**Kick-off: cordless lighted vanity mirror**

Our bathroom and gift-shop customers want a lighted, double-sided table mirror for make-up and shaving. Their users have no socket near the basin or dressing table. It should look classic, match satin-nickel taps and sell at a middle price. Plan for 50,000 a year.

**Seeing**
- One face plain, one enlarging; at least 165 mm of clear mirror on each.
- At 200 mm the enlarging face shows an image at least 1.7 times life size. The image stays upright out to 350 mm.
- Light comes from around whichever face is in use: at least 250 lx at 150 mm on fresh cells.

**Handling**
- The head turns right over, either way, without a stop. It clears the stand by at least 5 mm except at its pivots.
- It stays at any angle and moves under no more than 2 N at the rim.
- A wet hand can switch and dim the light without searching for a button.
- No cord, screw or switch is visible when it stands on the table.

**Size and strength**
- Mirror centre at least 280 mm above the table. Overall no more than 480 mm high and 320 mm wide, foot no more than 160 mm across, 2 kg with cells.
- Without cells, it withstands a 2 N push at its highest point without tipping.
- With the stand held, 100 N on the head in any direction leaves no permanent bend.

**Power and surroundings**
- Cells sold in any supermarket, changed without tools. A reversed cell does no harm.
- At least 6 hours before the light falls to half.
- Steam and damp hands, but no water jets.

We make lamps and bathroom accessories. In house we have presses, spinning, tube work, machining, welding, brazing, polishing, plating, painting and assembly. Regular suppliers cover castings in several metals, forgings, extrusions, plastics, rubber, glass, springs, die-cut goods, fasteners and electronics.

## Design

**Two usable faces decide the support**

A joint behind the head would be simplest, but it would cover one of the two faces. The head therefore hangs from two pivots at its sides, in a half-circle yoke on a central column.

Each glass is 192 mm across and 2 mm thick, with 182 mm visible. The enlarging glass has a radius of 800 mm, so its focal length is 400 mm. At 200 mm it enlarges 400/(400 − 200) = 2 times, and the image stays upright to 400 mm. A 500 mm radius would enlarge more but lose the upright image at 250 mm. A 1,200 mm radius gives only 1.5 times.

The pivot axis is 319 mm above the table. The head's furthest corner sweeps a radius of 117.4 mm and the hub's top is 127 mm below the axis, which leaves 9.6 mm.

**Cells in the foot, current through the pivots**

Cells in the head would avoid a moving contact. But the two glass backs are only about 2 mm apart at the middle, so 14.5 mm cells there would thicken the head by about 12 mm. Outside the glass they would block the lit border. Four AA cells go in the foot, in series for 6 V. AAA cells hold about 1 Ah. The light needs roughly 230 mA on average, so they would last little over four hours.

A wire across the hinge would stop the head from turning freely. Each pivot carries one pole instead: a nickel-plated brass pin turns in a sprung brass cup. The spring gives 1.44 N/mm × 3.4 mm = 4.9 N. Nylon and acetal bushings keep both poles off the visible metal, because that metal has another job.

**The stand is the switch**

A button would show and would have to be found. The control board senses a touch on the whole metal stand, through a tag on the weight. The plastic bottom plate and foam pad separate this electrode from the table.

**Light for both faces**

Two arc-shaped boards lie outside the glass, between two opal acrylic rings. Each ring shows a lit border 19 mm wide. There are 48 LEDs toward each face, about 13 mm apart. All 96 run at 3.2 mA: 307 mA and 1.8 W on fresh cells. At 28 lm for 60 mA they give 28 × 3.2/60 × 96 = 143 lm. I estimate that 27% leaves each face, about 39 lm. Lighting both faces at once spends half the light behind the mirror, but needs no switching in the head.

**A yoke that is also the brake**

A clamping knob would show and need adjusting. The yoke is instead rolled further closed than it sits, so its arms squeeze the head's nylon flanges with about 55 N. With friction of 0.2 to 0.25 at a mean radius of 6.2 mm, the rim moves under 2 × 55 × 0.2 × 6.2/116 = 1.2 N, up to 1.5 N. The two glasses unbalance the head by only about 4 N·mm, against 136 N·mm of friction.

The yoke is S355 tube, 9.525 × 1.5 mm, with a section modulus of 66 mm³. A 100 N load at the head's centre is worst when it points down and sideways at 45°. It then adds 71 N to one arm: (55 + 71) × 134/66 = 256 MPa, against a yield of 355. A solid rod would leave no way for the leads. The brass hub and ball-ended bosses are turned, then silver-brazed to the tube before plating.

**A column clamped by one hidden nut**

Hub, stem, washer, base shell and weight are stacked on an M10 × 1 threaded tube that also carries the leads. A nut under the weight, tightened to 8 N·m, gives 8/(0.2 × 0.010) = 4 kN. The tube sees about 4,000/26 = 154 MPa.

The stem is a baluster, 40 mm across its bulb. With only a bore for the tube, aluminium would weigh about 230 g; hollow, it is about 96 g. A steel core would have to leave through an end bore of 14 mm at most, and so leave walls of 13 mm at the bulb. The stem is therefore gravity die-cast in A356 round a sand core, with walls from about 3 mm. That process needs a core opening at each end, and both ends are then bored and faced.

**Enough mass to tilt the head one-handed**

The pad's edge is 68 mm from the centre. Without cells the mirror weighs about 1.6 kg, so it tips at 1.6 × 9.81 × 68/435 = 2.45 N at the top. Without the cast-iron weight of about 480 g this would be 1.7 N, which fails the brief and is barely above the tilting force. Iron suits a thick disc with a boss in its middle. It is cast with draft, and only its clamping land and holes are machined.

**Making the rest at 50,000 a year**

- Frame, bezel and base shell are drawn from DC01 sheet, 0.61 mm for the head and 0.76 mm for the foot. Each keeps one thickness and has no undercut. They are nickel-plated, brushed and lacquered.
- Carrier, diffusers, bushings, bottom plate and door are injection-moulded, with draft and nearly even walls. Windows over the door's catches avoid slides in the bottom plate's mould.
- Cell contacts are stamped from 0.25 mm spring steel.
- Foam parts are cut on steel-rule dies.
- Glass, threaded tube, spring and nylon washers, fasteners, grommet, solder tag, braze rings and cells are bought in standard sizes.

**Closing the head without screws**

The frame's edge flares outward by 12° over its last 2.5 mm, and the bezel is rolled in behind it. Six foam cushions between the glasses, squeezed by about 30%, press both against their seats and take up the bezel's springback.

**Order of assembly**

1. Slide the hub round the yoke, add the bosses, braze, set the arms, plate and lacquer.
2. Draw the leads through the arms. Fit grommet, spring seats, springs, cups and cup bushings.
3. Stack the column and tighten the nut. Fit the touch tag.
4. Fit contacts and control board to the bottom plate, solder the leads, screw the plate to the weight and stick on the pad.
5. Fill the frame: rear diffuser and flat glass, pin bushings, carrier with boards and cushions, front diffuser and concave glass. Test the light, then crimp the bezel.
6. Put one journal in its boss, pull the other arm out and swing the head in. This takes an estimated 135 N, or 135 × 134/66 = 274 MPa in the tube.
7. Load the cells and close the door.

**Check against the brief**

| Target | Verdict |
|---|---|
| Clear mirror 165 mm | Met: 182 mm on both faces |
| Enlargement 1.7 times, upright to 350 mm | Met: 2 times, 400 mm |
| 250 lx at 150 mm | To be tested: estimate 39/π × 0.15²/(0.15² + 0.10²)² = about 260 lx, too close to rely on; if it falls short, the LEDs need smaller resistors and the run time a new sum |
| Full turn, 5 mm clear | Met: 9.6 mm at the hub |
| Holds any angle, moves under 2 N | To be tested: 1.2 to 1.5 N, from assumed friction |
| Wet-hand switching and dimming | To be tested |
| No cord, screw or switch in view | Met |
| Centre 280 mm up | Met: 319 mm |
| 480 high, 320 wide, foot 160 mm | Met: 436 mm at the worst tilt, 285 mm, 140 mm |
| 2 kg | Met: 1.7 kg |
| 2 N push without cells | Met by calculation: 2.45 N |
| 100 N on the head | Not shown: the yoke sees 256 MPa from a load at the head's centre, but more from one at its rim, which must still be worked out; the stem needs a larger neck fillet, then a proof load |
| Common cells, no tools | Met: four AA, fingernail latch |
| Reversed cell | Met: ribs keep it off its contact, so no current flows |
| 6 hours to half light | To be tested: estimate 8 hours |
| Steam and damp hands | To be tested |
| Middle price | Not costed |

**Weak spots that remain**

- The stem's foot starts to lift at one edge at about 48 N on the head. Its neck carries a nominal 55 MPa at 100 N, but I estimate up to 190 MPa in the skin of the small fillet. Even in temper T6, A356 yields at about 185 MPa, and no temper is specified yet. So this stays open: the fillet, drawn at 0.8 mm, must grow and the temper be set before a proof load.
- The light is plain at arm's length: an estimated 110 lx at 300 mm. It fades with the cells because resistors do not regulate.
- Nothing is sealed. Plating and lacquer protect the metal, while rims and mirror tape only limit dust. Whether the boards and contacts need a coating against steam must be settled before release.
- The trade sells an 800 mm radius as "5x", which the packaging should not promise.

design.py (build123d, millimetres) builds the pieces and their assembly, and ends with product, the parts list, where each made piece names the folder of its shop programs. Its other words: bodies: what moves as one, the first standing still; joins: how the copies of a body hold; joints: a tree, each at 0 in the pose drawn; holds_by: the pair that keeps a setting, or hand, or load; springs: their two ends; cables: drawn only; order: each copy with the way it comes from, and how far; show: about six seconds of the product at work; in_place: wound, tied or threaded where it sits; yearly: how many are made in a year; spec: the ratings, loads, sizes and flows of such a product; turn: leaves its place by turning.

FILE: design.py
"""Lighted double-sided vanity mirror: four AA cells, a touch dimmer, and a head fed through its two pivots."""
from math import cos, degrees, radians, sin, sqrt, tan

from build123d import *


# Outlines are lists of (r, z) or (r, z, corner radius).
WALL, RIB, DRAFT, PLAY = 2, 1.4, 1, 0.2  # mouldings
CHAMFER, DRILL_CONE = 0.3, radians(118 / 2)

# Base and stem; z is the height over the table
BASE_R, BASE_H, WASHER_D, WASHER_T = 70, 50, 23, 0.91  # the washer is of 20 gauge sheet
STEM_FOOT, STEM_TOP, STEM_END_R = BASE_H + WASHER_T, 171, 10.5
HUB_D, HUB_H, HUB_CROWN = 19, 21, 0.4
SHELL = [(0, BASE_H), (13, BASE_H, 2.3), (22.5, 37, 28), (41, 32, 2.3), (42, 30, 1.5), (61.5, 24.5, 28),
         (67.5, 9.5, 1.5), (BASE_R, 8.5, 2.3), (BASE_R, 1)]
SHELL_T = 0.76
STEM = [(STEM_END_R, STEM_FOOT, 0.5), (STEM_END_R, 52.5, 2), (9.8, 54.5, 0.8),  # foot ring and neck
        (17.5, 59.4, 13), (20.1, 71, 45), (18.8, 97, 320), (11.3, 142, 20),  # bulb and waist
        (16.7, 155.2, 2), (13, 159.7, 18), (STEM_END_R, STEM_TOP, 1)]  # ridge and top cone
STEM_CORE = [(4.5, 57, 3), (16.8, 66, 12), (17.1, 76, 40), (15.8, 97, 300), (8.2, 142.5, 23), (12.8, 154.5, 3),
             (6, 167, 5)]  # a sand core leaves a wall of 3, which grows toward the clamped ends
HUB_SEAT_D, HUB_NECK_L, HUB_THREAD, HUB_FLOOR = 14, 5, 6.5, 8  # the hub's neck centres it in the stem
HUB_NECK_D, STEM_BORE_L = HUB_SEAT_D - PLAY, 8
WEIGHT_R, WEIGHT_Z, WEIGHT_TOP, LAND_R, NUT_SEAT, NUT_ROOM_R = 49, 22, BASE_H - SHELL_T, 11, 32, 15
WEIGHT = [(WEIGHT_R, WEIGHT_Z), (WEIGHT_R - 0.5, 26, 1), (40, 28.5, 10), (21, 35, 25), (LAND_R, WEIGHT_TOP), (0, WEIGHT_TOP)]
NUT_ROOM = [(0, NUT_SEAT), (NUT_ROOM_R, NUT_SEAT, 3), (NUT_ROOM_R + 1, WEIGHT_Z, 8)]  # shallow, so the iron round it feeds the disc
LAMP_D, LAMP_PITCH, LAMP_L, LAMP_Z, LAMP_HOLE = 10, 1, 153, 23, 10.5  # M10 x 1, threadlocked; it clamps the column with 4 kN
NUT_H, LOCK_D, LOCK_T = 5, 23, 2.8  # DIN 6796 M10 keeps the clamp as the seats bed in; drawn as a flat ring
TAG_D, TAG_T, TAG_EYE, TAG_AT = 7, 0.5, 9, (0, 43)  # solder tag, on a screw of its own in the weight

# Bottom plate, door and cell contacts
PAD_D, PAD_T, PAD_CORNER = 136, 1.5, 2
PAD_WINDOW = [(x, side * y) for side in (1, -1) for x, y in [(41.5, 9), (32.5, 9), (32.5, 32.5), (-32.5, 32.5)][::side]]
PLATE_R, DECK, PLATE_RIM = 68.8, PAD_T + WALL, 6.5
POSTS = [(41 * x, 17 * y) for x, y in ((1, 1), (-1, 1), (-1, -1), (1, -1))]
POST_R, WELL_R, WELL_Z, PLATE_SCREW = 5.2, 3.6, WEIGHT_Z - 1.5, 3  # M3
CELL_D, CELL_L, PIP_L, CELL_PITCH = 14.3, 50.3, 1.2, 15  # IEC LR6 (AA), 14.5 across at most and 49.2 to 50.5 long
CELLS_X = [(i - 1.5) * CELL_PITCH for i in range(4)]
BEDS = [Pos(x) * Rot(Z=180 * i) for i, x in enumerate(CELLS_X)]  # y points to a cell's plus end
GUARD_Y, GUARD_GAP, GUARD_L, GUARD_H = 23.6, 6.3, 3.2, 11  # two ribs pass only the 5.5 pip, so a reversed cell stays dead
SADDLE_R, SADDLE_H, SADDLE_PITCH = 7.3, 5, 26
DOOR_W, DOOR_T, TAB_W, TABS_Y, CATCH_Z = 62, 1.5, 8, (-21, 21), DECK + 0.25
LATCH_W, LATCH_X, LATCH_Z, LATCH_R, LATCH_T, BARB = 14, 33.5, 12, 2.5, 1.6, 1.4  # opens with about 4 N
BAY_W, BAY_Z = 4 * CELL_PITCH, PAD_T + DOOR_T
CELL_Z, ROOF = BAY_Z + CELL_PITCH / 2, BAY_Z + CELL_PITCH
STRIP_T, STRIP_R, LEAF_W, LEAF_L, LEAF_TIP, LEAF_FOLD, LEAF_CREST = 0.25, 1.3, 5.6, 6, 1.5, 170, 50
LEAF_FREE = 8  # a free leaf opens by this angle, to 0.4 behind the ribs; it presses the shortest cell with 2.5 N
SLOT_T, SLOT_PLAY, TOOTH, TOOTH_RAMP = 0.6, 0.55, 0.4, 15  # a tooth on each edge of a contact bites into its slot
FOLD_Z = CELL_Z + LEAF_L * cos(radians(LEAF_FOLD))
CONTACT_Y = GUARD_Y + PIP_L + 2 * (STRIP_R + STRIP_T) + LEAF_L * sin(radians(LEAF_FOLD))
END_W, BACK_Z, EYE_D, EYE_Z = 13, FOLD_Z + 2, 1.5, ROOF - 2
BRIDGE_W = END_W + CELL_PITCH
BRIDGES = [Pos(-CELL_PITCH, -CONTACT_Y), Pos(0, CONTACT_Y) * Rot(Z=180), Pos(CELL_PITCH, -CONTACT_Y)]
ENDS = [Pos(x, CONTACT_Y) * Rot(Z=180) for x in CELLS_X[::3]]
CONTROL_L, CONTROL_W, CONTROL_T, CONTROL_Y, CONTROL_Z = 48, 22, 1.6, 47, 9
CONTROL_HOLES = [(-20, 0), (20, 0)]
CONTROL_PADS = {net: (7 * i, -8) for i, net in enumerate(("+6V", "LED+", "STAND", "LED-", "GND"), -2)}
BOARD_HOLE, PILOT, SCREW_BOSS = 2.5, 1.7, 5  # for 2.2 tapping screws
WIRE_Z = (ROOF + WALL + WEIGHT_Z) / 2

# Yoke
AXIS_Z, YOKE_R, BRAZE_R, TUBE_D = 319, 134, 1.2, 9.525  # 3/8 inch tube
TUBE_WALL, WIRE_HOLE, BRAZE_D, TUBE_END = 1.5, 5, 9.7, 2.1  # it ends so far from a ball's centre: a lap of three walls
YOKE_ARC = 180 - 2 * degrees(TUBE_END / YOKE_R)
YOKE_FREE = 2.5  # bent so much further than it sits: the arms squeeze the head with 55 N, which brakes it
CROSS_Z, CROSS_LEAN = AXIS_Z - YOKE_R - STEM_TOP - HUB_D**2 / (64 * YOKE_R), degrees(HUB_D / (4 * YOKE_R))

# Head; z runs from its middle toward a face
HEAD_R, SEAM_Z, SIGHT_R, SIGHT_Z = 115, 14, 91, 7
RIM_R, RIM_Z, RIM_CORNER, RIM_SLOPE = 110, 17, 2, 18
FRAME_T, BEZEL_LAP, FLARE = 0.61, 2.5, 12  # the frame's edge flares, and the bezel is crimped in behind it
LINING_R, CARRIER_HALF = HEAD_R - 0.9, 14.5
GLASS_R, GLASS_T, GLASS_Z, CONCAVE_R = 96, 2, 6, 800
GLASS_BACK, POCKET_R = GLASS_Z - GLASS_T, GLASS_R + 1
CUSHION_W, CUSHION_L, CUSHION_R, CUSHION_T = 7, 20, 1, 5  # squeezed by 30%, six press both glasses on their seats with 30 N
FINGER_R = GLASS_R - CUSHION_W / 2
FINGERS = PolarLocations(FINGER_R, 6, 30).locations
ARC_R, ARC_W, ARC_T, ARC_END, LEAD_ANGLE = 104.5, 11, 1.6, 4.5, 15  # two LED boards lie between the diffusers
ARCS = [Location(), Pos(Z=ARC_T) * Rot(X=180)]
EARS, EAR_BOSS_H = [Rot(Z=angle) * Pos(ARC_R) for angle in (30, 150, 210, 330)], 5.5

# Pivot; z runs outward from the face of the yoke boss, x points down
BALL_D, BARREL_D, BLEND_R, FLANGE_D, FLANGE_T = 16.5, 15, 3, 15.5, 2
FACE_X = HEAD_R + FLANGE_T
BALL_Z = YOKE_R - FACE_X
TUBE_LEAN = 1.2  # the braze socket follows the tube's curve
JOURNAL_D, JOURNAL_L = 10, 3  # short, so that the arms spring over it within four fifths of their yield
SHANK_D, SHANK_FLATS, BUSHING_L, RECESS_D, RECESS_Z = 10, 8, 6.6, 6, -0.5
WAIST, WAIST_Z, WAIST_L = 6, -2.8, WALL + 0.3  # the carrier's notch straddles the bushing here and locks it in
PIN_D, PIN_TIP, PIN_TAIL, PIN_HOLE, COLLAR_D, COLLAR_T = 3, JOURNAL_L, -9.5, 2.92, 5.4, 1  # knurled in its hole
SOLDER_D, SOLDER_L = 1.5, 2.5  # holes for the leads in pin and cup
BORE_D, BORE_L, SEAT_T, PASSAGE_D, PASSAGE_L = 8.1, 11.2, 1, 6, 20.5
LINER_D, LINER_BORE, LINER_SUNK, LIP_D, LIP_END = BORE_D - 0.1, 6, JOURNAL_L + 0.5, 4.8, 4.5
BEAD_D, BEAD_Z, BEAD_L, GROOVE_D, GROOVE_W = 8.5, 7, 1.5, 8.8, 2  # the cup bushing snaps into the boss
CUP_D, CUP_BORE, CUP_MOUTH, CUP_BACK, CUP_POST_D, CUP_POST_L = 4.5, 3.2, 1.3, 6.1, 3, 2.5
CUP_FLANGE_D, CUP_FLANGE_T = 5.8, 0.8
CUP_CONE = PIN_TIP - PIN_D / 2 + PIN_D / 2 / sin(DRILL_CONE) - CUP_BORE / 2 / tan(DRILL_CONE)
SPRING_D, SPRING_WIRE, SPRING_FREE, SPRING_L = 5.5, 0.5, 7.5, BORE_L - SEAT_T - CUP_BACK

UP, FROM_X, FROM_Y = (Align.CENTER, Align.CENTER, Align.MIN), (Align.MIN, Align.CENTER), (Align.CENTER, Align.MIN)


def section(outline, sheet=0):
    """The face inside an outline, or a sheet of that thickness to the right of it."""
    radii = [p[2] if len(p) > 2 else 0 for p in outline]
    with BuildSketch(Plane.XZ) as face:
        with BuildLine():
            FilletPolyline([p[:2] for p in outline], radius=radii[1:-1] if sheet else radii, close=not sheet)
            if sheet:
                offset(amount=sheet, side=Side.RIGHT)
        make_face()
    return face.sketch


def drilled(d, start, end):
    """The section of a drilled hole with its point."""
    return section([(0, start), (d / 2, start), (d / 2, end), (0, end + d / 2 / tan(DRILL_CONE))])


def ring(outer, inner, height):
    with BuildPart() as part:
        Cylinder(outer / 2, height, align=UP)
        Hole(inner / 2)
    return part.part


# Stand

def make_base_shell():
    with BuildPart() as part:
        revolve(section(SHELL, SHELL_T))
        Hole(LAMP_HOLE / 2)
    return part.part


def make_stem_washer():
    return ring(WASHER_D, LAMP_HOLE, WASHER_T)


def stem_core(beyond=0):
    """The stem's hollow as cast; it runs so far beyond both ends."""
    low, high = STEM_FOOT - beyond, STEM_TOP + beyond
    return section([(0, low), (STEM_CORE[0][0], low), *STEM_CORE, (STEM_CORE[-1][0], high), (0, high)])


def make_stem():
    with BuildPart() as part:
        revolve(section([(0, STEM_FOOT), *STEM, (0, STEM_TOP)]))
        revolve(stem_core(), mode=Mode.SUBTRACT)
        with Locations(-Plane.XY.offset(STEM_FOOT)):
            Hole(LAMP_HOLE / 2, STEM_BORE_L)
        with Locations((0, 0, STEM_TOP)):
            Hole(HUB_SEAT_D / 2, STEM_BORE_L)
    return part.part


def make_weight():
    with BuildPart() as part:
        revolve(section([*NUT_ROOM, *WEIGHT]))
        Hole(LAMP_HOLE / 2)
        with Locations(*POSTS, TAG_AT):
            Hole(PLATE_SCREW / 2)
    return part.part


def make_hub():
    r, edge = HUB_D / 2, HUB_H - HUB_CROWN
    with BuildPart() as part:
        with BuildSketch(Plane.XZ):
            with BuildLine():
                side = Polyline((0, HUB_H), (0, 0), (r - PLAY, 0), (r, PLAY), (r, edge - CHAMFER), (r - CHAMFER, edge))
                TangentArc(side @ 0, side @ 1, tangent=(1, 0))
            make_face()
        revolve()
        with BuildSketch():
            Circle(HUB_NECK_D / 2)
        extrude(amount=-HUB_NECK_L)
        chamfer(part.edges().sort_by(Axis.Z)[0], CHAMFER)
        with Locations(-Plane.XY.offset(-HUB_NECK_L)):
            CounterBoreHole(WIRE_HOLE / 2, (LAMP_D - LAMP_PITCH) / 2, HUB_NECK_L + HUB_FLOOR, HUB_NECK_L + CROSS_Z)
            Hole(LAMP_D / 2, HUB_NECK_L + HUB_THREAD)
        with Locations(Pos(Z=CROSS_Z) * Rot(Y=90 - CROSS_LEAN)):  # each half follows the tube: braze gap 0.05 to 0.13
            Hole(BRAZE_D / 2)
        split(bisect_by=Plane.YZ)
        mirror(about=Plane.YZ)
    return part.part


def make_yoke():
    with BuildPart() as part:
        with BuildSketch(Plane.XY.rotated((0, 90 - YOKE_ARC / 2, 0))), Locations((YOKE_R, 0)):
            Circle(TUBE_D / 2)
            Circle(TUBE_D / 2 - TUBE_WALL, mode=Mode.SUBTRACT)
        revolve(axis=Axis.Y, revolution_arc=YOKE_ARC)
        with Locations((0, 0, -YOKE_R - TUBE_D)):
            Cylinder(WIRE_HOLE / 2, TUBE_D, align=UP, mode=Mode.SUBTRACT)
    return part.part


# Pivots

def ball_and_barrel():
    with BuildPart() as part:
        Cylinder(BARREL_D / 2, BALL_Z, align=UP, rotation=(0, 0, 180))
        with Locations((0, 0, BALL_Z)):
            Sphere(BALL_D / 2, rotation=(0, 0, 180))
        face, waist = part.edges().filter_by(Plane.XY).group_by(Axis.Z)[:2]
        fillet(waist, BLEND_R)
        chamfer(face, CHAMFER)
    return part.part


def make_yoke_boss():
    with BuildPart() as part:
        add(ball_and_barrel())
        with Locations(-Plane.XY):
            CounterBoreHole(BORE_D / 2, JOURNAL_D / 2, LINER_SUNK, BORE_L)
        with Locations((0, 0, BEAD_Z - PLAY)):
            Cylinder(GROOVE_D / 2, GROOVE_W, align=UP, mode=Mode.SUBTRACT)
        revolve(drilled(PASSAGE_D, 0, PASSAGE_L), mode=Mode.SUBTRACT)
        socket = Pos(Z=BALL_Z) * Rot(Y=TUBE_LEAN - 90)
        revolve(socket * drilled(BRAZE_D, -BALL_D, -TUBE_END), Axis.Z.located(socket), mode=Mode.SUBTRACT)
    return part.part


def make_cup_bushing():  # insulates the cup; its lip keeps the cup in while the head is out
    r, bead, bore, end = LINER_D / 2, BEAD_D / 2, LINER_BORE / 2, BORE_L - SEAT_T
    with BuildPart() as part:
        revolve(section([(LIP_D / 2, LINER_SUNK), (r, LINER_SUNK), (r, BEAD_Z), (bead, BEAD_Z), (bead, BEAD_Z + 0.5),
                         (r, BEAD_Z + BEAD_L), (r - 0.1, end), (bore + 0.1, end), (bore, LIP_END), (LIP_D / 2, LIP_END)]))
    return part.part


def make_contact_cup():  # the pin wipes a greased ring 1.5 across in the cone, too small to turn the cup on its spring
    with BuildPart() as part:
        with Locations((0, 0, CUP_MOUTH)):
            Cylinder(CUP_D / 2, CUP_BACK - CUP_MOUTH, align=UP)
        chamfer(part.edges().sort_by(Axis.Z)[0], CHAMFER)
        with Locations((0, 0, CUP_BACK - CUP_FLANGE_T)):
            Cylinder(CUP_FLANGE_D / 2, CUP_FLANGE_T, align=UP)
            Cylinder(CUP_POST_D / 2, CUP_FLANGE_T + CUP_POST_L, align=UP)
        revolve(drilled(CUP_BORE, 0, CUP_CONE), mode=Mode.SUBTRACT)
        revolve(Pos(Z=CUP_BACK + CUP_POST_L) * Rot(X=180) * drilled(SOLDER_D, 0, SOLDER_L), mode=Mode.SUBTRACT)
    return part.part


def make_spring():
    return ring(SPRING_D, SPRING_D - 2 * SPRING_WIRE, SPRING_L)


def make_pivot_pin():  # its hollow tail takes two leads
    r, hole, rim, top = PIN_D / 2, SOLDER_D / 2, COLLAR_D / 2, RECESS_Z + COLLAR_T
    with BuildPart() as part:
        revolve(section([(0, PIN_TAIL + SOLDER_L), (hole, PIN_TAIL + SOLDER_L), (hole, PIN_TAIL), (r, PIN_TAIL, CHAMFER), (r, RECESS_Z),
                         (rim, RECESS_Z, CHAMFER), (rim, top, CHAMFER), (r, top), (r, PIN_TIP, r - 0.02), (0, PIN_TIP)]))
    return part.part


def shank(play=0):
    """The pin bushing's section: round, with two flats that carry the friction torque."""
    with BuildSketch() as face:
        Circle((SHANK_D + play) / 2)
        Rectangle(SHANK_FLATS + play, 2 * SHANK_D, mode=Mode.INTERSECT)
    return face.sketch


def make_pin_bushing():
    with BuildPart() as part:
        with BuildSketch():  # the flange is the friction washer against the yoke boss
            Circle(FLANGE_D / 2)
        extrude(amount=-2 * FLANGE_T)
        with Locations(Pos(Z=-FACE_X) * Rot(X=90)):  # saddle on the frame
            Cylinder(HEAD_R, 2 * FLANGE_D, mode=Mode.SUBTRACT)
        Cylinder((JOURNAL_D - PLAY) / 2, JOURNAL_L, align=UP)  # the journal carries the head
        chamfer(part.edges().sort_by(Axis.Z)[-1], CHAMFER)
        extrude(shank(), -BUSHING_L, taper=0.7)
        with BuildSketch(Plane.XY.offset(WAIST_Z)), PolarLocations(WAIST / 2, 2):
            Rectangle(WALL, SHANK_D, align=FROM_X)
        extrude(amount=-WAIST_L, mode=Mode.SUBTRACT)
        with Locations((0, 0, JOURNAL_L)):
            CounterBoreHole(PIN_HOLE / 2, RECESS_D / 2, JOURNAL_L - RECESS_Z)
    return part.part


# Head

def rim(radius, lean=0):
    """The face of a drawn rim before piercing. Its lip bears on a diffuser; its skirt leans in to this radius at the seam."""
    slope, lip, inward = tan(radians(RIM_SLOPE)), RIM_Z + FRAME_T / cos(radians(RIM_SLOPE)), tan(radians(lean))
    floor, skirt = lip - 4 * slope, (lip + (radius - RIM_R) * slope - SEAM_Z) / (1 - slope * inward)
    return [(0, floor), (RIM_R - 4, floor, 3), (radius + skirt * inward, SEAM_Z + skirt, RIM_CORNER)]


SEAM_R = HEAD_R + FRAME_T / cos(radians(FLARE))
FRAME = [*rim(HEAD_R), (HEAD_R, -SEAM_Z, RIM_CORNER), (HEAD_R + BEZEL_LAP * tan(radians(FLARE)), -SEAM_Z - BEZEL_LAP)]
BEZEL = [*rim(SEAM_R, FLARE), (SEAM_R, SEAM_Z)]


def make_frame():
    with BuildPart() as part:
        revolve(section(FRAME, FRAME_T))
        split(bisect_by=Plane.XY.offset(-SEAM_Z - BEZEL_LAP))
        Hole(RIM_R)
        extrude(Plane.YZ * shank(PLAY), FACE_X, both=True, mode=Mode.SUBTRACT)
    return part.part


def make_bezel(outline=BEZEL):
    with BuildPart() as part:
        revolve(section(outline, FRAME_T))
        Hole(RIM_R)
    return part.part


def sag(r):
    """How far the concave glass rises from its middle to this radius."""
    return CONCAVE_R - sqrt(CONCAVE_R**2 - r**2)


def make_diffuser(seat=(GLASS_Z, GLASS_Z)):
    with BuildPart() as part:
        revolve(section([(SIGHT_R, seat[0]), (POCKET_R, seat[1], 0.4), (POCKET_R + 0.3, GLASS_BACK + PLAY),
                         (POCKET_R + RIB, GLASS_BACK + PLAY), (POCKET_R + RIB + 0.1, SIGHT_Z, 0.4), (RIM_R + 1, CARRIER_HALF, 1),
                         (LINING_R, CARRIER_HALF), (LINING_R - 0.05, RIM_Z), (RIM_R, RIM_Z), (SIGHT_R + 9, SIGHT_Z + 3, 35),
                         (SIGHT_R, SIGHT_Z)]))
    return part.part


def make_front_diffuser():  # its seat is a cone that lies on the concave glass over the whole lap
    return make_diffuser([GLASS_Z + sag(r) - sag(GLASS_R) for r in (SIGHT_R, POCKET_R)])


def make_carrier():  # white lining that reflects the light, spaces the diffusers and holds the LED boards
    inside, lean = LINING_R - WALL, CARRIER_HALF * tan(radians(DRAFT))
    notch = CARRIER_HALF + SHANK_D / 2 + PLAY
    with BuildPart() as part:
        revolve(section([(LINING_R, 0), (LINING_R - lean, CARRIER_HALF), (inside + lean, CARRIER_HALF),
                         (inside, 0), (inside + lean, -CARRIER_HALF), (LINING_R - lean, -CARRIER_HALF)]))
        with BuildSketch(), Locations(FINGERS), Locations((-WALL, 0)):  # fingers that bear behind the flat mirror's rim
            Rectangle(LINING_R - FINGER_R + WALL / 2, RIB, align=FROM_X)
        extrude(amount=-GLASS_BACK, taper=DRAFT)
        with BuildSketch(), Locations(FINGERS):  # their tips carry the cushions
            RectangleRounded(CUSHION_W, CUSHION_L, CUSHION_R)
        extrude(amount=-WALL, taper=DRAFT)
        with BuildSketch(), Locations(EARS):  # screw bosses
            Circle(SCREW_BOSS / 2)
        extrude(amount=-EAR_BOSS_H, taper=DRAFT)
        with Locations(EARS):
            Hole(PILOT / 2)
        with BuildSketch(Plane.YZ), Locations((0, -CARRIER_HALF)):  # notches for the waists of the pin bushings
            Trapezoid(WAIST + 2 * notch * tan(radians(DRAFT)), notch, 90 - DRAFT, align=FROM_Y)
        extrude(amount=FACE_X, both=True, mode=Mode.SUBTRACT)
    return part.part


def make_led_board():  # an arc from one pivot to the other, with LEDs on both faces
    with BuildPart() as part:
        add(ring(2 * ARC_R + ARC_W, 2 * ARC_R - ARC_W, ARC_T))
        split(bisect_by=Plane.ZX.offset(ARC_END))
        with Locations(EARS[:2]):
            Hole(BOARD_HOLE / 2)
    return part.part


def make_cushion():
    with BuildPart() as part:
        with BuildSketch():
            RectangleRounded(CUSHION_W, CUSHION_L, CUSHION_R)
        extrude(amount=CUSHION_T)
    return part.part

# Underside

def cell_bay():
    """The room for the cells, with a tapering T-slot for each contact."""
    with BuildPart() as room:
        with BuildSketch(Plane.XY.offset(PAD_T)):
            Rectangle(BAY_W, 2 * (CONTACT_Y - WALL))
            for places, width in ((BRIDGES, BRIDGE_W), (ENDS, END_W)):
                with Locations(places), Locations((0, -SLOT_T / 4)):
                    Rectangle(width + SLOT_PLAY, SLOT_T, align=FROM_Y)
                    Rectangle(width - 2, 2 * WALL, align=FROM_Y)
        extrude(amount=ROOF - PAD_T, taper=0.6)
    return room.part


def cell_guard():
    """Under the roof: two ribs with a lead-in beside a cell's plus contact, and the signs of its poles."""
    with BuildPart() as part:
        with BuildSketch(Plane.XY.offset(ROOF)), Locations((0, GUARD_Y)), GridLocations(GUARD_GAP + RIB, 0, 2, 1):
            Rectangle(RIB, GUARD_L, align=FROM_Y)
        extrude(amount=-GUARD_H, taper=0.6)
        chamfer(part.edges().group_by(Axis.Z)[0].group_by(Axis.Y)[0], WALL)
        with BuildSketch(Plane.XY.offset(ROOF)):
            with GridLocations(0, SADDLE_PITCH / 2, 1, 2):
                Rectangle(6, RIB)
            with Locations((0, SADDLE_PITCH / 4)):
                Rectangle(RIB, 6)
        extrude(amount=-PLAY)
    return part.part


def make_bottom_plate():
    under, deck, roof, top = (Plane.XY.offset(z) for z in (PAD_T, DECK, ROOF, ROOF + WALL))
    box, opening, catch = BAY_W + 2 * WALL, DOOR_W + 2 * PLAY, LATCH_X + LATCH_R + 2 * PLAY
    with BuildPart() as part:
        revolve(section([(0, PAD_T), (PLATE_R, PAD_T), (PLATE_R - 0.1, PLATE_RIM), (PLATE_R - 1.6, PLATE_RIM),
                         (PLATE_R - 1.7, DECK), (0, DECK)]))
        with BuildSketch(deck), Locations(POSTS):  # posts that carry the weight
            Circle(POST_R)
        extrude(amount=WEIGHT_Z - DECK, taper=DRAFT)
        with BuildSketch(deck), Locations((0, CONTROL_Y)), Locations(CONTROL_HOLES):  # bosses for the control board
            Circle(SCREW_BOSS / 2)
        extrude(amount=CONTROL_Z - DECK, taper=DRAFT)
        fillet(part.faces().filter_by(Plane.XY).sort_by(Axis.Z)[1].edges(), 0.6)
        with Locations((0, CONTROL_Y, CONTROL_Z)), Locations(CONTROL_HOLES):
            Hole(PILOT / 2, CONTROL_Z - DECK)
        with BuildSketch(under), Locations(POSTS):  # screw wells
            Circle(WELL_R)
        extrude(amount=WELL_Z - PAD_T, taper=DRAFT, mode=Mode.SUBTRACT)
        with Locations(POSTS):
            Hole(PLATE_SCREW / 2 + PLAY)
        with BuildSketch(deck):  # cell holder
            RectangleRounded(box, box, WALL)
        extrude(amount=ROOF + WALL - DECK, taper=DRAFT)
        with BuildSketch(deck):  # collar over the door's rebate
            RectangleRounded(box + 2, box + 2, WALL)
        extrude(amount=1.2)
        add(cell_bay(), mode=Mode.SUBTRACT)
        with BuildSketch(roof), GridLocations(0, SADDLE_PITCH, 1, 2):  # two saddles for each cell
            Rectangle(BAY_W + 1, RIB)
        extrude(amount=-SADDLE_H, taper=DRAFT)
        with BuildSketch(Plane.XZ), Locations([(x, CELL_Z) for x in CELLS_X]):
            Circle(SADDLE_R)
        extrude(amount=CELL_L / 2, both=True, mode=Mode.SUBTRACT)
        with Locations(BEDS):
            add(cell_guard())
        with BuildSketch(under):  # door rebate
            Rectangle(opening, opening)
        extrude(amount=DOOR_T, mode=Mode.SUBTRACT)
        with BuildSketch(under):  # openings for the door's tabs and latch, and for a fingernail
            with Locations([(-opening / 2, y) for y in TABS_Y]):
                Rectangle(opening / 2, TAB_W + 1, align=FROM_X)
            Rectangle(catch, LATCH_W + 1, align=FROM_X)
            with Locations((catch, 0)):
                Circle(LATCH_W / 4)
        extrude(amount=WALL, mode=Mode.SUBTRACT)
        with BuildSketch(top):  # windows over them
            with Locations([(-box / 2, y) for y in TABS_Y]):
                Rectangle(3 * WALL, TAB_W + 2)
            with Locations((box / 2, 0)):
                Rectangle(3 * WALL, LATCH_W + 2)
        extrude(amount=DECK - ROOF - WALL, taper=DRAFT, mode=Mode.SUBTRACT)
        with BuildSketch(top), Locations(ENDS):  # windows behind the solder eyes
            Rectangle(3 * WALL, 3 * WALL)
        extrude(amount=-3 * WALL, taper=DRAFT, mode=Mode.SUBTRACT)
    return part.part


def latch_loop(radius):
    """The outside or the inside of the door's U-shaped spring."""
    with BuildSketch(Plane.XZ) as face:
        with BuildLine():
            legs = Polyline((LATCH_X - radius, LATCH_Z), (LATCH_X - radius - PLAY, PAD_T),
                            (LATCH_X + radius + PLAY, PAD_T), (LATCH_X + radius, LATCH_Z))
            ThreePointArc(legs @ 1, (LATCH_X, LATCH_Z + radius), legs @ 0)
        make_face()
    return face.sketch


def make_door():
    with BuildPart() as part:
        with BuildSketch(Plane.XY.offset(PAD_T)):
            RectangleRounded(DOOR_W, DOOR_W, 0.5)
        extrude(amount=DOOR_T)
        with BuildSketch(*[Plane.XZ.offset(y) for y in TABS_Y]), Locations((-DOOR_W / 2, CATCH_Z)):  # tabs
            Polygon((0, BAY_Z - CATCH_Z), (WALL, BAY_Z - CATCH_Z), (RIB, RIB), (-WALL, RIB), (-WALL, 0), (0, 0), align=None)
        extrude(amount=TAB_W / 2, both=True)
        extrude(latch_loop(LATCH_R), LATCH_W / 2, both=True)
        with BuildSketch(Plane.XZ), Locations((LATCH_X + LATCH_R, CATCH_Z)):  # barb with its lead-in
            Polygon((0, 0), (BARB, 0), (BARB, 0.5), (0, 3), align=None)
        extrude(amount=LATCH_W / 2, both=True)
        extrude(latch_loop(LATCH_R - LATCH_T), LATCH_W, both=True, mode=Mode.SUBTRACT)
        with BuildSketch(Plane.YZ), Locations((0, BAY_Z)):  # draft on the latch's sides
            Rectangle(2 * LATCH_W, ROOF, align=FROM_Y)
            Trapezoid(LATCH_W, ROOF, 90 - DRAFT, align=FROM_Y, mode=Mode.SUBTRACT)
        extrude(amount=DOOR_W, mode=Mode.SUBTRACT)
    return part.part


def contact(width, leaves):  # a flat back with folded leaves
    with BuildPart() as part:
        with BuildSketch(Plane.XZ):
            with Locations((0, BACK_Z)):
                RectangleRounded(width, ROOF - BACK_Z, 0.5, align=FROM_Y)
            with Locations((0, CELL_Z)):
                Trapezoid(width + 2 * TOOTH, TOOTH / tan(radians(TOOTH_RAMP)), 90 - TOOTH_RAMP, align=FROM_Y)
        extrude(amount=-STRIP_T)
        with BuildSketch(*[Plane.YZ.offset(x) for x in leaves]):
            with BuildLine():
                back = Line((0, BACK_Z), (0, FOLD_Z))
                fold = JernArc(back @ 1, back % 1, STRIP_R + STRIP_T, LEAF_FOLD)
                leaf = PolarLine(fold @ 1, LEAF_L, direction=fold % 1)
                crest = JernArc(leaf @ 1, leaf % 1, STRIP_R + STRIP_T, LEAF_CREST)
                PolarLine(crest @ 1, LEAF_TIP, direction=crest % 1)
                offset(amount=STRIP_T, side=Side.LEFT)
            make_face()
        extrude(amount=LEAF_W / 2, both=True)
    return part.part


def make_bridge_contact():
    return contact(BRIDGE_W, CELLS_X[1:3])


def make_end_contact():
    with BuildPart() as part:
        add(contact(END_W, [0]))
        with Locations(Pos(Z=EYE_Z) * Rot(X=90)):
            Hole(EYE_D / 2)
    return part.part


def make_control_board():
    with BuildPart() as part:
        with BuildSketch():
            RectangleRounded(CONTROL_L, CONTROL_W, 2)
        extrude(amount=CONTROL_T)
        with Locations(CONTROL_HOLES):
            Hole(BOARD_HOLE / 2)
    return part.part


def make_pad():
    with BuildPart() as part:
        Cylinder(PAD_D / 2, PAD_T, align=UP)
        with BuildSketch() as window:
            Polygon(*PAD_WINDOW, align=None)
            fillet(window.vertices(), PAD_CORNER)
        extrude(amount=PAD_T, mode=Mode.SUBTRACT)
        with Locations(POSTS):
            Hole(WELL_R)
    return part.part


# Bought parts

def make_flat_mirror():
    with BuildPart() as part:
        Cylinder(GLASS_R, GLASS_T, align=UP)
    return part.part


def make_concave_mirror():
    with BuildPart() as part:
        with BuildSketch(Plane.XZ):
            with BuildLine():
                back, front = (TangentArc((0, z - sag(GLASS_R)), (GLASS_R, z), tangent=(1, 0)) for z in (0, GLASS_T))
                Line(back @ 0, front @ 0)
                Line(back @ 1, front @ 1)
            make_face()
        revolve()
    return part.part


def make_cell():
    with BuildPart() as part:
        Cylinder(CELL_D / 2, CELL_L - PIP_L, align=UP)
        chamfer(part.edges().filter_by(GeomType.CIRCLE), 0.4)
        Cylinder(5.1 / 2, CELL_L, align=UP)
    return part.part


def make_tag():
    with BuildPart() as part:
        with BuildSketch():
            Circle(TAG_D / 2)
            RectangleRounded(3, TAG_EYE + EYE_D, 1, align=FROM_Y)
            with Locations((0, TAG_EYE)):
                Circle(EYE_D / 2, mode=Mode.SUBTRACT)
        extrude(amount=TAG_T)
        Hole(PLATE_SCREW / 2 + 0.1)
    return part.part


def make_bush(bore, shank_d, flange_t):  # lines a lead's hole; its flange is 8 across
    with BuildPart() as part:
        with Locations((0, 0, -flange_t)):
            Cylinder(8 / 2, flange_t, align=UP)
        Cylinder(shank_d / 2, 3, align=UP)
        Hole(bore / 2)
    return part.part


def make_braze(body, tube_at):
    """A ring of filler as it has run: the blend where the yoke's tube leaves this body."""
    tube = tube_at * Cylinder(BRAZE_D / 2, BALL_D, align=UP)
    with BuildPart() as part:
        add(body)
        add(tube)
        fillet(part.edges(Select.NEW), BRAZE_R)
        add([body, tube], mode=Mode.SUBTRACT)
    return part.part


def make_hub_braze():
    return make_braze(Cylinder(HUB_D / 2, HUB_H, align=UP, rotation=(0, 0, 180)), Pos(Z=CROSS_Z) * Rot(Y=90 - CROSS_LEAN))


def make_boss_braze():
    return make_braze(ball_and_barrel(), Pos(Z=BALL_Z) * Rot(Y=90 + TUBE_LEAN))


def make_nut():
    with BuildPart() as part:
        with BuildSketch():
            RegularPolygon(16 / 2, 6, major_radius=False)
        extrude(amount=NUT_H)
        Hole(LAMP_D / 2)
    return part.part


def make_screw(d, length, head_d, head_h):
    with BuildPart() as part:
        revolve(section([(0, -length), (d / 2 - 0.4, -length), (d / 2, 0.6 - length), (d / 2, 0), (head_d / 2, 0),
                         (head_d / 2, head_h, head_h / 2), (0, head_h)]))
        with BuildSketch(Plane.XY.offset(head_h)):
            Rectangle(d, d / 4)
            Rectangle(d / 4, d)
        extrude(amount=-head_h / 2, mode=Mode.SUBTRACT)
    return part.part


HEAD = Pos(Z=AXIS_Z) * Rot(X=90)
BACK = HEAD * Rot(Y=180)
PIVOTS = [Pos(Z=AXIS_Z) * Rot(Z=turn) * Pos(FACE_X) * Rot(Y=90) for turn in (180, 0)]
CELLS = [at * Pos(0, GUARD_Y + PIP_L - CELL_L, CELL_Z) * Rot(X=-90) for at in BEDS]  # each presses its minus leaf further in
CONTROL = Pos(0, CONTROL_Y, CONTROL_Z)

if __name__ == "__main__":
    board_screw, plate_screw = make_screw(2.2, 6.5, 4.2, 1.8), Rot(X=180) * make_screw(PLATE_SCREW, 6, 5.6, 2.4)
    assembly = Compound(children=[
        Location() * make_base_shell(),  # Base shell-1
        Pos(Z=BASE_H) * make_stem_washer(),  # Stem washer-1
        Location() * make_stem(),  # Stem-1
        Pos(Z=STEM_TOP) * make_hub(),  # Hub-1
        Pos(Z=AXIS_Z) * make_yoke(),  # Yoke-1
        Pos(Z=STEM_TOP + HUB_FLOOR) * make_bush(3.2, 5.3, 1.5),  # Grommet-1
        *[at * make_yoke_boss() for at in PIVOTS],  # Yoke boss
        *[Pos(Z=STEM_TOP) * Rot(Z=turn) * make_hub_braze() for turn in (180, 0)],  # Hub braze
        *[at * make_boss_braze() for at in PIVOTS],  # Boss braze
        *[at * make_cup_bushing() for at in PIVOTS],  # Cup bushing
        *[at * make_contact_cup() for at in PIVOTS],  # Contact cup
        *[at * Pos(Z=CUP_BACK) * make_spring() for at in PIVOTS],  # Spring
        *[at * Pos(Z=BORE_L) * make_bush(2.2, 3.5, SEAT_T) for at in PIVOTS],  # Spring seat
        Pos(Z=LAMP_Z) * ring(LAMP_D, 7, LAMP_L),  # Lamp tube-1
        Location() * make_weight(),  # Weight-1
        Pos(Z=NUT_SEAT - LOCK_T) * ring(LOCK_D, LAMP_HOLE, LOCK_T),  # Lock washer-1
        Pos(Z=NUT_SEAT - LOCK_T - NUT_H) * make_nut(),  # Nut-1
        Pos(*TAG_AT, WEIGHT_Z - TAG_T) * make_tag(),  # Touch tag-1
        Location() * make_bottom_plate(),  # Bottom plate-1
        *[Pos(x, y, WELL_Z) * plate_screw for x, y in POSTS],  # Plate screw
        Pos(*TAG_AT, WEIGHT_Z - TAG_T) * plate_screw,  # Plate screw-5
        *[at * make_bridge_contact() for at in BRIDGES],  # Bridge contact
        *[at * make_end_contact() for at in ENDS],  # End contact
        *[at * make_cell() for at in CELLS],  # Cell
        Location() * make_door(),  # Door-1
        CONTROL * make_control_board(),  # Control board-1
        *[CONTROL * Pos(x, y, CONTROL_T) * board_screw for x, y in CONTROL_HOLES],  # Board screw
        Location() * make_pad(),  # Pad-1
        BACK * make_frame(),  # Frame-1
        HEAD * make_bezel(),  # Bezel-1
        BACK * make_diffuser(),  # Diffuser-1
        HEAD * make_front_diffuser(),  # Front diffuser-1
        BACK * Pos(Z=GLASS_BACK) * make_flat_mirror(),  # Flat mirror-1
        HEAD * Pos(Z=GLASS_BACK) * make_concave_mirror(),  # Concave mirror-1
        *[HEAD * at * make_cushion() for at in FINGERS],  # Cushion
        HEAD * make_carrier(),  # Carrier-1
        *[HEAD * at * make_led_board() for at in ARCS],  # LED board
        *[HEAD * at * Pos(Z=ARC_T) * board_screw for at in EARS],  # Board screw
        *[at * make_pin_bushing() for at in PIVOTS],  # Pin bushing
        *[at * make_pivot_pin() for at in PIVOTS],  # Pivot pin
    ])


def copies(name, *numbers):
    return [f"{name}-{n}" for n in numbers]


def made(name, material, finish, **more):
    return {name: {"folder": name.lower().replace(" ", "_"), "material": material, "finish": finish, **more}}


def thread(male, d, pitch, start, end, x=0, y=0):
    return {"male": male, "d": d, "pitch": pitch, "from": [x, y, start], "to": [x, y, end]}


def put(names, way, travel):
    return {"put": [names] if isinstance(names, str) else names, "from": way, "travel": travel}


def lead(body, colour, *points):
    """An insulated wire through these points."""
    runs = [(Vector(b) - Vector(a)).normalized() for a, b in zip(points, points[1:])]
    ways = [(a + b).normalized() for a, b in zip(runs[:1] + runs, runs + runs[-1:])]
    return {"d": 1.2, "finish": f"{colour} plastic", "through": [[body, list(at), list(way)] for at, way in zip(points, ways)]}


def base_lead(net, colour, *points):
    """A wire that rises from its pad on the control board."""
    x, y = CONTROL_PADS[net]
    return lead("stand", colour, (x, CONTROL_Y + y, CONTROL_Z + CONTROL_T), (x, CONTROL_Y + y, EYE_Z - 1), *points)


def cell_lead(net, colour, x):
    return base_lead(net, colour, (x, CONTACT_Y + 4, EYE_Z), (x, CONTACT_Y, EYE_Z))


def over_roof(net):
    return [(CONTROL_PADS[net][0], CONTACT_Y + y, WIRE_Z) for y in (5, -2)]


def arm_lead(net, colour, side):
    """Up the lamp tube and one arm, to the post of its contact cup."""
    stem = [(0.8 * side, 0, z) for z in (LAMP_Z + 2, NUT_SEAT, STEM_TOP, AXIS_Z - YOKE_R - TUBE_D / 2, AXIS_Z - YOKE_R - 1)]
    arm = [(side * YOKE_R * sin(radians(a)), 0, AXIS_Z - YOKE_R * cos(radians(a))) for a in (1, 4, *range(8, 89, 10))]
    return base_lead(net, colour, *over_roof(net), (side, 10, WIRE_Z), (side, 3, WIRE_Z + 0.5), *stem, *arm,
                     *[(side * (FACE_X + z), 0, AXIS_Z) for z in (BALL_Z - 3, BORE_L, CUP_BACK + CUP_POST_L)])


def head_lead(side, up):
    """From a pin's tail along the inner edge of an LED board, clear of the light, to its pad."""
    inner = ARC_R - ARC_W / 2 + 1
    way = [(FACE_X + PIN_TAIL, 0, 0), (ARC_R, 0.3, 0), (inner, 2, ARC_T + 1), (inner, LEAD_ANGLE - 3, ARC_T + 1),
           (ARC_R - 1, LEAD_ANGLE, ARC_T + 2), (ARC_R, LEAD_ANGLE, ARC_T)]
    return lead("head", "white", *[(side * r * cos(radians(a)), -z, AXIS_Z + up * r * sin(radians(a))) for r, a, z in way])


SATIN = "satin nickel"
MIRROR = {"material": "glass", "finish": "chrome mirror"}  # silvered from behind
BRAZE = {"material": "nickel silver", "finish": SATIN}  # filler Ag 145 to ISO 17672, plated with the yoke
ABOVE, BELOW, FRONT = [0, 0, 1], [0, 0, -1], [0, -1, 0]
SIDES = ((1, -1), (2, 1))  # copy number, sign of x
CONTACTS = copies("Bridge contact", 1, 2, 3) + copies("End contact", 1, 2)
CUSHIONS, LED_SCREWS = copies("Cushion", *range(1, 7)), copies("Board screw", 3, 4, 5, 6)
BRAZES = copies("Hub braze", 1, 2) + copies("Boss braze", 1, 2)

product = {
    "name": "Lighted double-sided vanity mirror",
    "yearly": 50000,
    "pieces": {
        **made("Base shell", "steel DC01", SATIN),
        **made("Stem washer", "mild steel S235", "zinc steel"),
        **made("Stem", "aluminium A356", SATIN),
        **made("Hub", "brass C360", SATIN, threads=[thread(False, LAMP_D, LAMP_PITCH, -HUB_NECK_L, HUB_THREAD)]),
        **made("Yoke", "structural steel S355", SATIN),
        **made("Yoke boss", "brass C360", SATIN),
        **made("Cup bushing", "acetal (POM)", "grey plastic"),
        **made("Contact cup", "brass C360", "nickel"),
        **made("Spring", "stainless steel 304", "stainless steel"),  # spring-hard wire
        **made("Weight", "cast iron", "black paint",
               threads=[thread(False, PLATE_SCREW, 0.5, WEIGHT_Z, WEIGHT_Z + 6, *at) for at in (*POSTS, TAG_AT)]),
        **made("Bottom plate", "ABS", "black plastic"),
        **made("Door", "ABS", "black plastic"),
        **made("Bridge contact", "spring steel", "nickel", flexible=True),
        **made("End contact", "spring steel", "nickel", flexible=True),
        **made("Control board", "FR4", "green plastic"),  # solder mask
        **made("Pad", "foam", "grey foam"),  # firm non-slip EVA
        **made("Frame", "steel DC01", SATIN),
        **made("Bezel", "steel DC01", SATIN, set=True),
        **made("Diffuser", "acrylic", "opal white plastic"),
        **made("Front diffuser", "acrylic", "opal white plastic"),
        **made("Cushion", "foam", "white foam"),  # microcellular polyurethane, which takes little set
        **made("Carrier", "ABS", "white plastic"),
        **made("LED board", "FR4", "white plastic"),  # solder mask
        **made("Pin bushing", "PA6", "grey plastic"),
        **made("Pivot pin", "brass C260", "nickel"),
        "Flat mirror": {"bought": "flat mirror glass 192 x 2, white back", **MIRROR},
        "Concave mirror": {"bought": "concave mirror glass 192 x 2, radius 800, white back", **MIRROR},  # sold as 5x; 2x at 200 mm
        "Hub braze": {"bought": "silver braze ring, wire 1.2", **BRAZE},
        "Boss braze": {"bought": "silver braze ring, wire 0.8", **BRAZE},
        "Spring seat": {"bought": "nylon shoulder washer, bore 2.2, shank 3.5 x 3, flange 8 x 1", "material": "PA6", "finish": "white plastic"},
        "Lamp tube": {"bought": f"threaded tube M10x1 x {LAMP_L}, ends deburred", "material": "mild steel S235", "finish": "zinc steel",
                      "threads": [thread(True, LAMP_D, LAMP_PITCH, 0, LAMP_L)]},
        "Grommet": {"bought": "rubber sleeve grommet for a 5 hole, bore 3.2, flange 8 x 1.5", "material": "rubber", "finish": "black rubber"},
        "Touch tag": {"bought": "solder tag M3, 14 long", "material": "brass C260", "finish": "brass"},
        "Lock washer": {"bought": "conical spring washer DIN 6796 10", "material": "spring steel", "finish": "zinc steel"},
        "Nut": {"bought": "thin hexagon nut ISO 8675 M10x1", "material": "mild steel S235", "finish": "zinc steel",
                "threads": [thread(False, LAMP_D, LAMP_PITCH, 0, NUT_H)]},
        "Plate screw": {"bought": "ISO7045 M3x6"},
        "Board screw": {"bought": "TAPPING 2.2x6.5"},
        "Cell": {"bought": "CELL AA"},
    },
    "bodies": {
        "stand": [],
        "head": ["Frame-1", "Bezel-1", "Diffuser-1", "Front diffuser-1", "Flat mirror-1", "Concave mirror-1", "Carrier-1", *CUSHIONS,
                 *LED_SCREWS, *[f"{name}-{n}" for name in ("LED board", "Pin bushing", "Pivot pin") for n in (1, 2)]],
    },

    "joins": [
        *[[name, "Yoke-1", "solder"] for name in ("Hub-1", "Yoke boss-1", "Yoke boss-2", *BRAZES)],  # silver-brazed before plating
        *[[f"Cup bushing-{n}", f"Yoke boss-{n}", "snap"] for n in (1, 2)],
        *[[f"Pivot pin-{n}", f"Pin bushing-{n}", "press"] for n in (1, 2)],
        ["Grommet-1", "Hub-1", "press"],
        *[[name, "Bottom plate-1", "press"] for name in CONTACTS],  # only their teeth grip, 0.2 deep a side
        ["Door-1", "Bottom plate-1", "snap"],
        ["Pad-1", "Bottom plate-1", "glue"], *[[name, "Carrier-1", "glue"] for name in CUSHIONS],  # self-adhesive
        ["Flat mirror-1", "Diffuser-1", "glue"], ["Concave mirror-1", "Front diffuser-1", "glue"],  # thin transfer tape
        ["Bezel-1", "Frame-1", "crimp"],  # rolled shut on the loose head; the cushions take up its springback
    ],
    "joints": [{"name": "tilt", "type": "hinge", "on": "stand", "moves": "head", "at": [0, 0, AXIS_Z], "axis": [1, 0, 0],
                "holds_by": ["Yoke boss-1", "Pin bushing-1"]}],  # the sprung yoke brakes both pivots alike
    "springs": [{"copy": f"Spring-{n}", "from": ["stand", [s * (FACE_X + CUP_BACK), 0, AXIS_Z]],
                 "to": ["stand", [s * (FACE_X + CUP_BACK + SPRING_L), 0, AXIS_Z]]}
                for n, s in SIDES],
    "cables": [
        cell_lead("+6V", "red", CELLS_X[0]), arm_lead("LED+", "red", -1),
        *[head_lead(side, up) for side in (-1, 1) for up in (1, -1)],
        arm_lead("LED-", "black", 1), cell_lead("GND", "black", CELLS_X[-1]),
        base_lead("STAND", "yellow", *[(0, TAG_AT[1] + TAG_EYE, z) for z in (ROOF, WEIGHT_Z - TAG_T)]),  # the stand is the electrode
    ],
    "order": [
        {"put": ["Yoke-1"]},
        {**put("Hub-1", ABOVE, 20), "turn": {"at": [0, 0, AXIS_Z], "axis": [0, 1, 0], "angle": 95}},
        put(copies("Yoke boss", 1, 2), ABOVE, 20),
        {"put": BRAZES, "in_place": "poured"},
        put("Grommet-1", BELOW, 25),  # over the two leads, which are drawn through the arms first
        *[put(f"{name}-{n}", [-s, 0, 0], 25) for name in ("Spring seat", "Spring", "Contact cup", "Cup bushing") for n, s in SIDES],
        put("Lamp tube-1", BELOW, 20),
        *[put(f"{name}-1", BELOW, LAMP_L) for name in ("Stem", "Stem washer", "Base shell", "Weight", "Lock washer", "Nut")],
        *[put(name, BELOW, 30) for name in ("Touch tag-1", "Plate screw-5")],
        {"group": "bottom", "steps": [
            {"put": ["Bottom plate-1"]}, put(CONTACTS, BELOW, 25),
            put("Control board-1", ABOVE, 25), put(copies("Board screw", 1, 2), ABOVE, 25)]},
        put("@bottom", BELOW, 30),
        put(copies("Plate screw", 1, 2, 3, 4), BELOW, 35),
        put("Pad-1", BELOW, 10),
        *[{"group": f"pivot {n}", "steps": [{"put": [f"Pin bushing-{n}"]}, put(f"Pivot pin-{n}", [s, 0, 0], 15)]}
          for n, s in SIDES],  # the pins already carry their leads
        {"group": "light", "steps": [
            {"put": ["Carrier-1"]}, *[put(names, FRONT, 30) for names in (copies("LED board", 1, 2), LED_SCREWS, CUSHIONS)]]},
        {"group": "front", "steps": [{"put": ["Front diffuser-1"]}, put("Concave mirror-1", [0, 1, 0], 20)]},
        {"group": "head", "steps": [
            {"put": ["Frame-1"]},
            *[put(name, FRONT, 40) for name in ("Diffuser-1", "Flat mirror-1")],
            *[put(f"@pivot {n}", [s, 0, 0], 15) for n, s in SIDES],
            *[put(name, FRONT, 40) for name in ("@light", "@front", "Bezel-1")]]},
        {"put": ["@head"],  # closed and tested; the left journal goes in first, and the right swings in past the sprung arm
         "turn": {"at": [-FACE_X, -BARREL_D / 2, AXIS_Z], "axis": BELOW, "angle": 3.2}, "path": [[JOURNAL_L, 0, 0], [0, -60, 0]]},
        put(copies("Cell", 1, 2, 3, 4), BELOW, 25),
        {"put": ["Door-1"], "turn": {"at": [-DOOR_W / 2, 0, PAD_T], "axis": [0, 1, 0], "angle": 15}, "path": [[4, 0, -1], [0, 0, -20]]},
    ],
    "show": [{"light": True, "seconds": 1}, {"move": {"tilt": -25}, "seconds": 1}, {"move": {"tilt": -180}, "seconds": 2},
             {"move": {"tilt": -360}, "seconds": 2}],
    "spec": {"size": [285, 140, 435], "grams": 1700, "volts": 6, "watts": 1.8, "run_hours": 8,  # 1.8 W on new cells only
             "loads": [{"on": "Frame-1", "newtons": 100, "way": way, "at": [0, 0, AXIS_Z]}
                       for way in (BELOW, FRONT, [1, 0, 0])]},  # a hand on the head while the other holds the stand
}
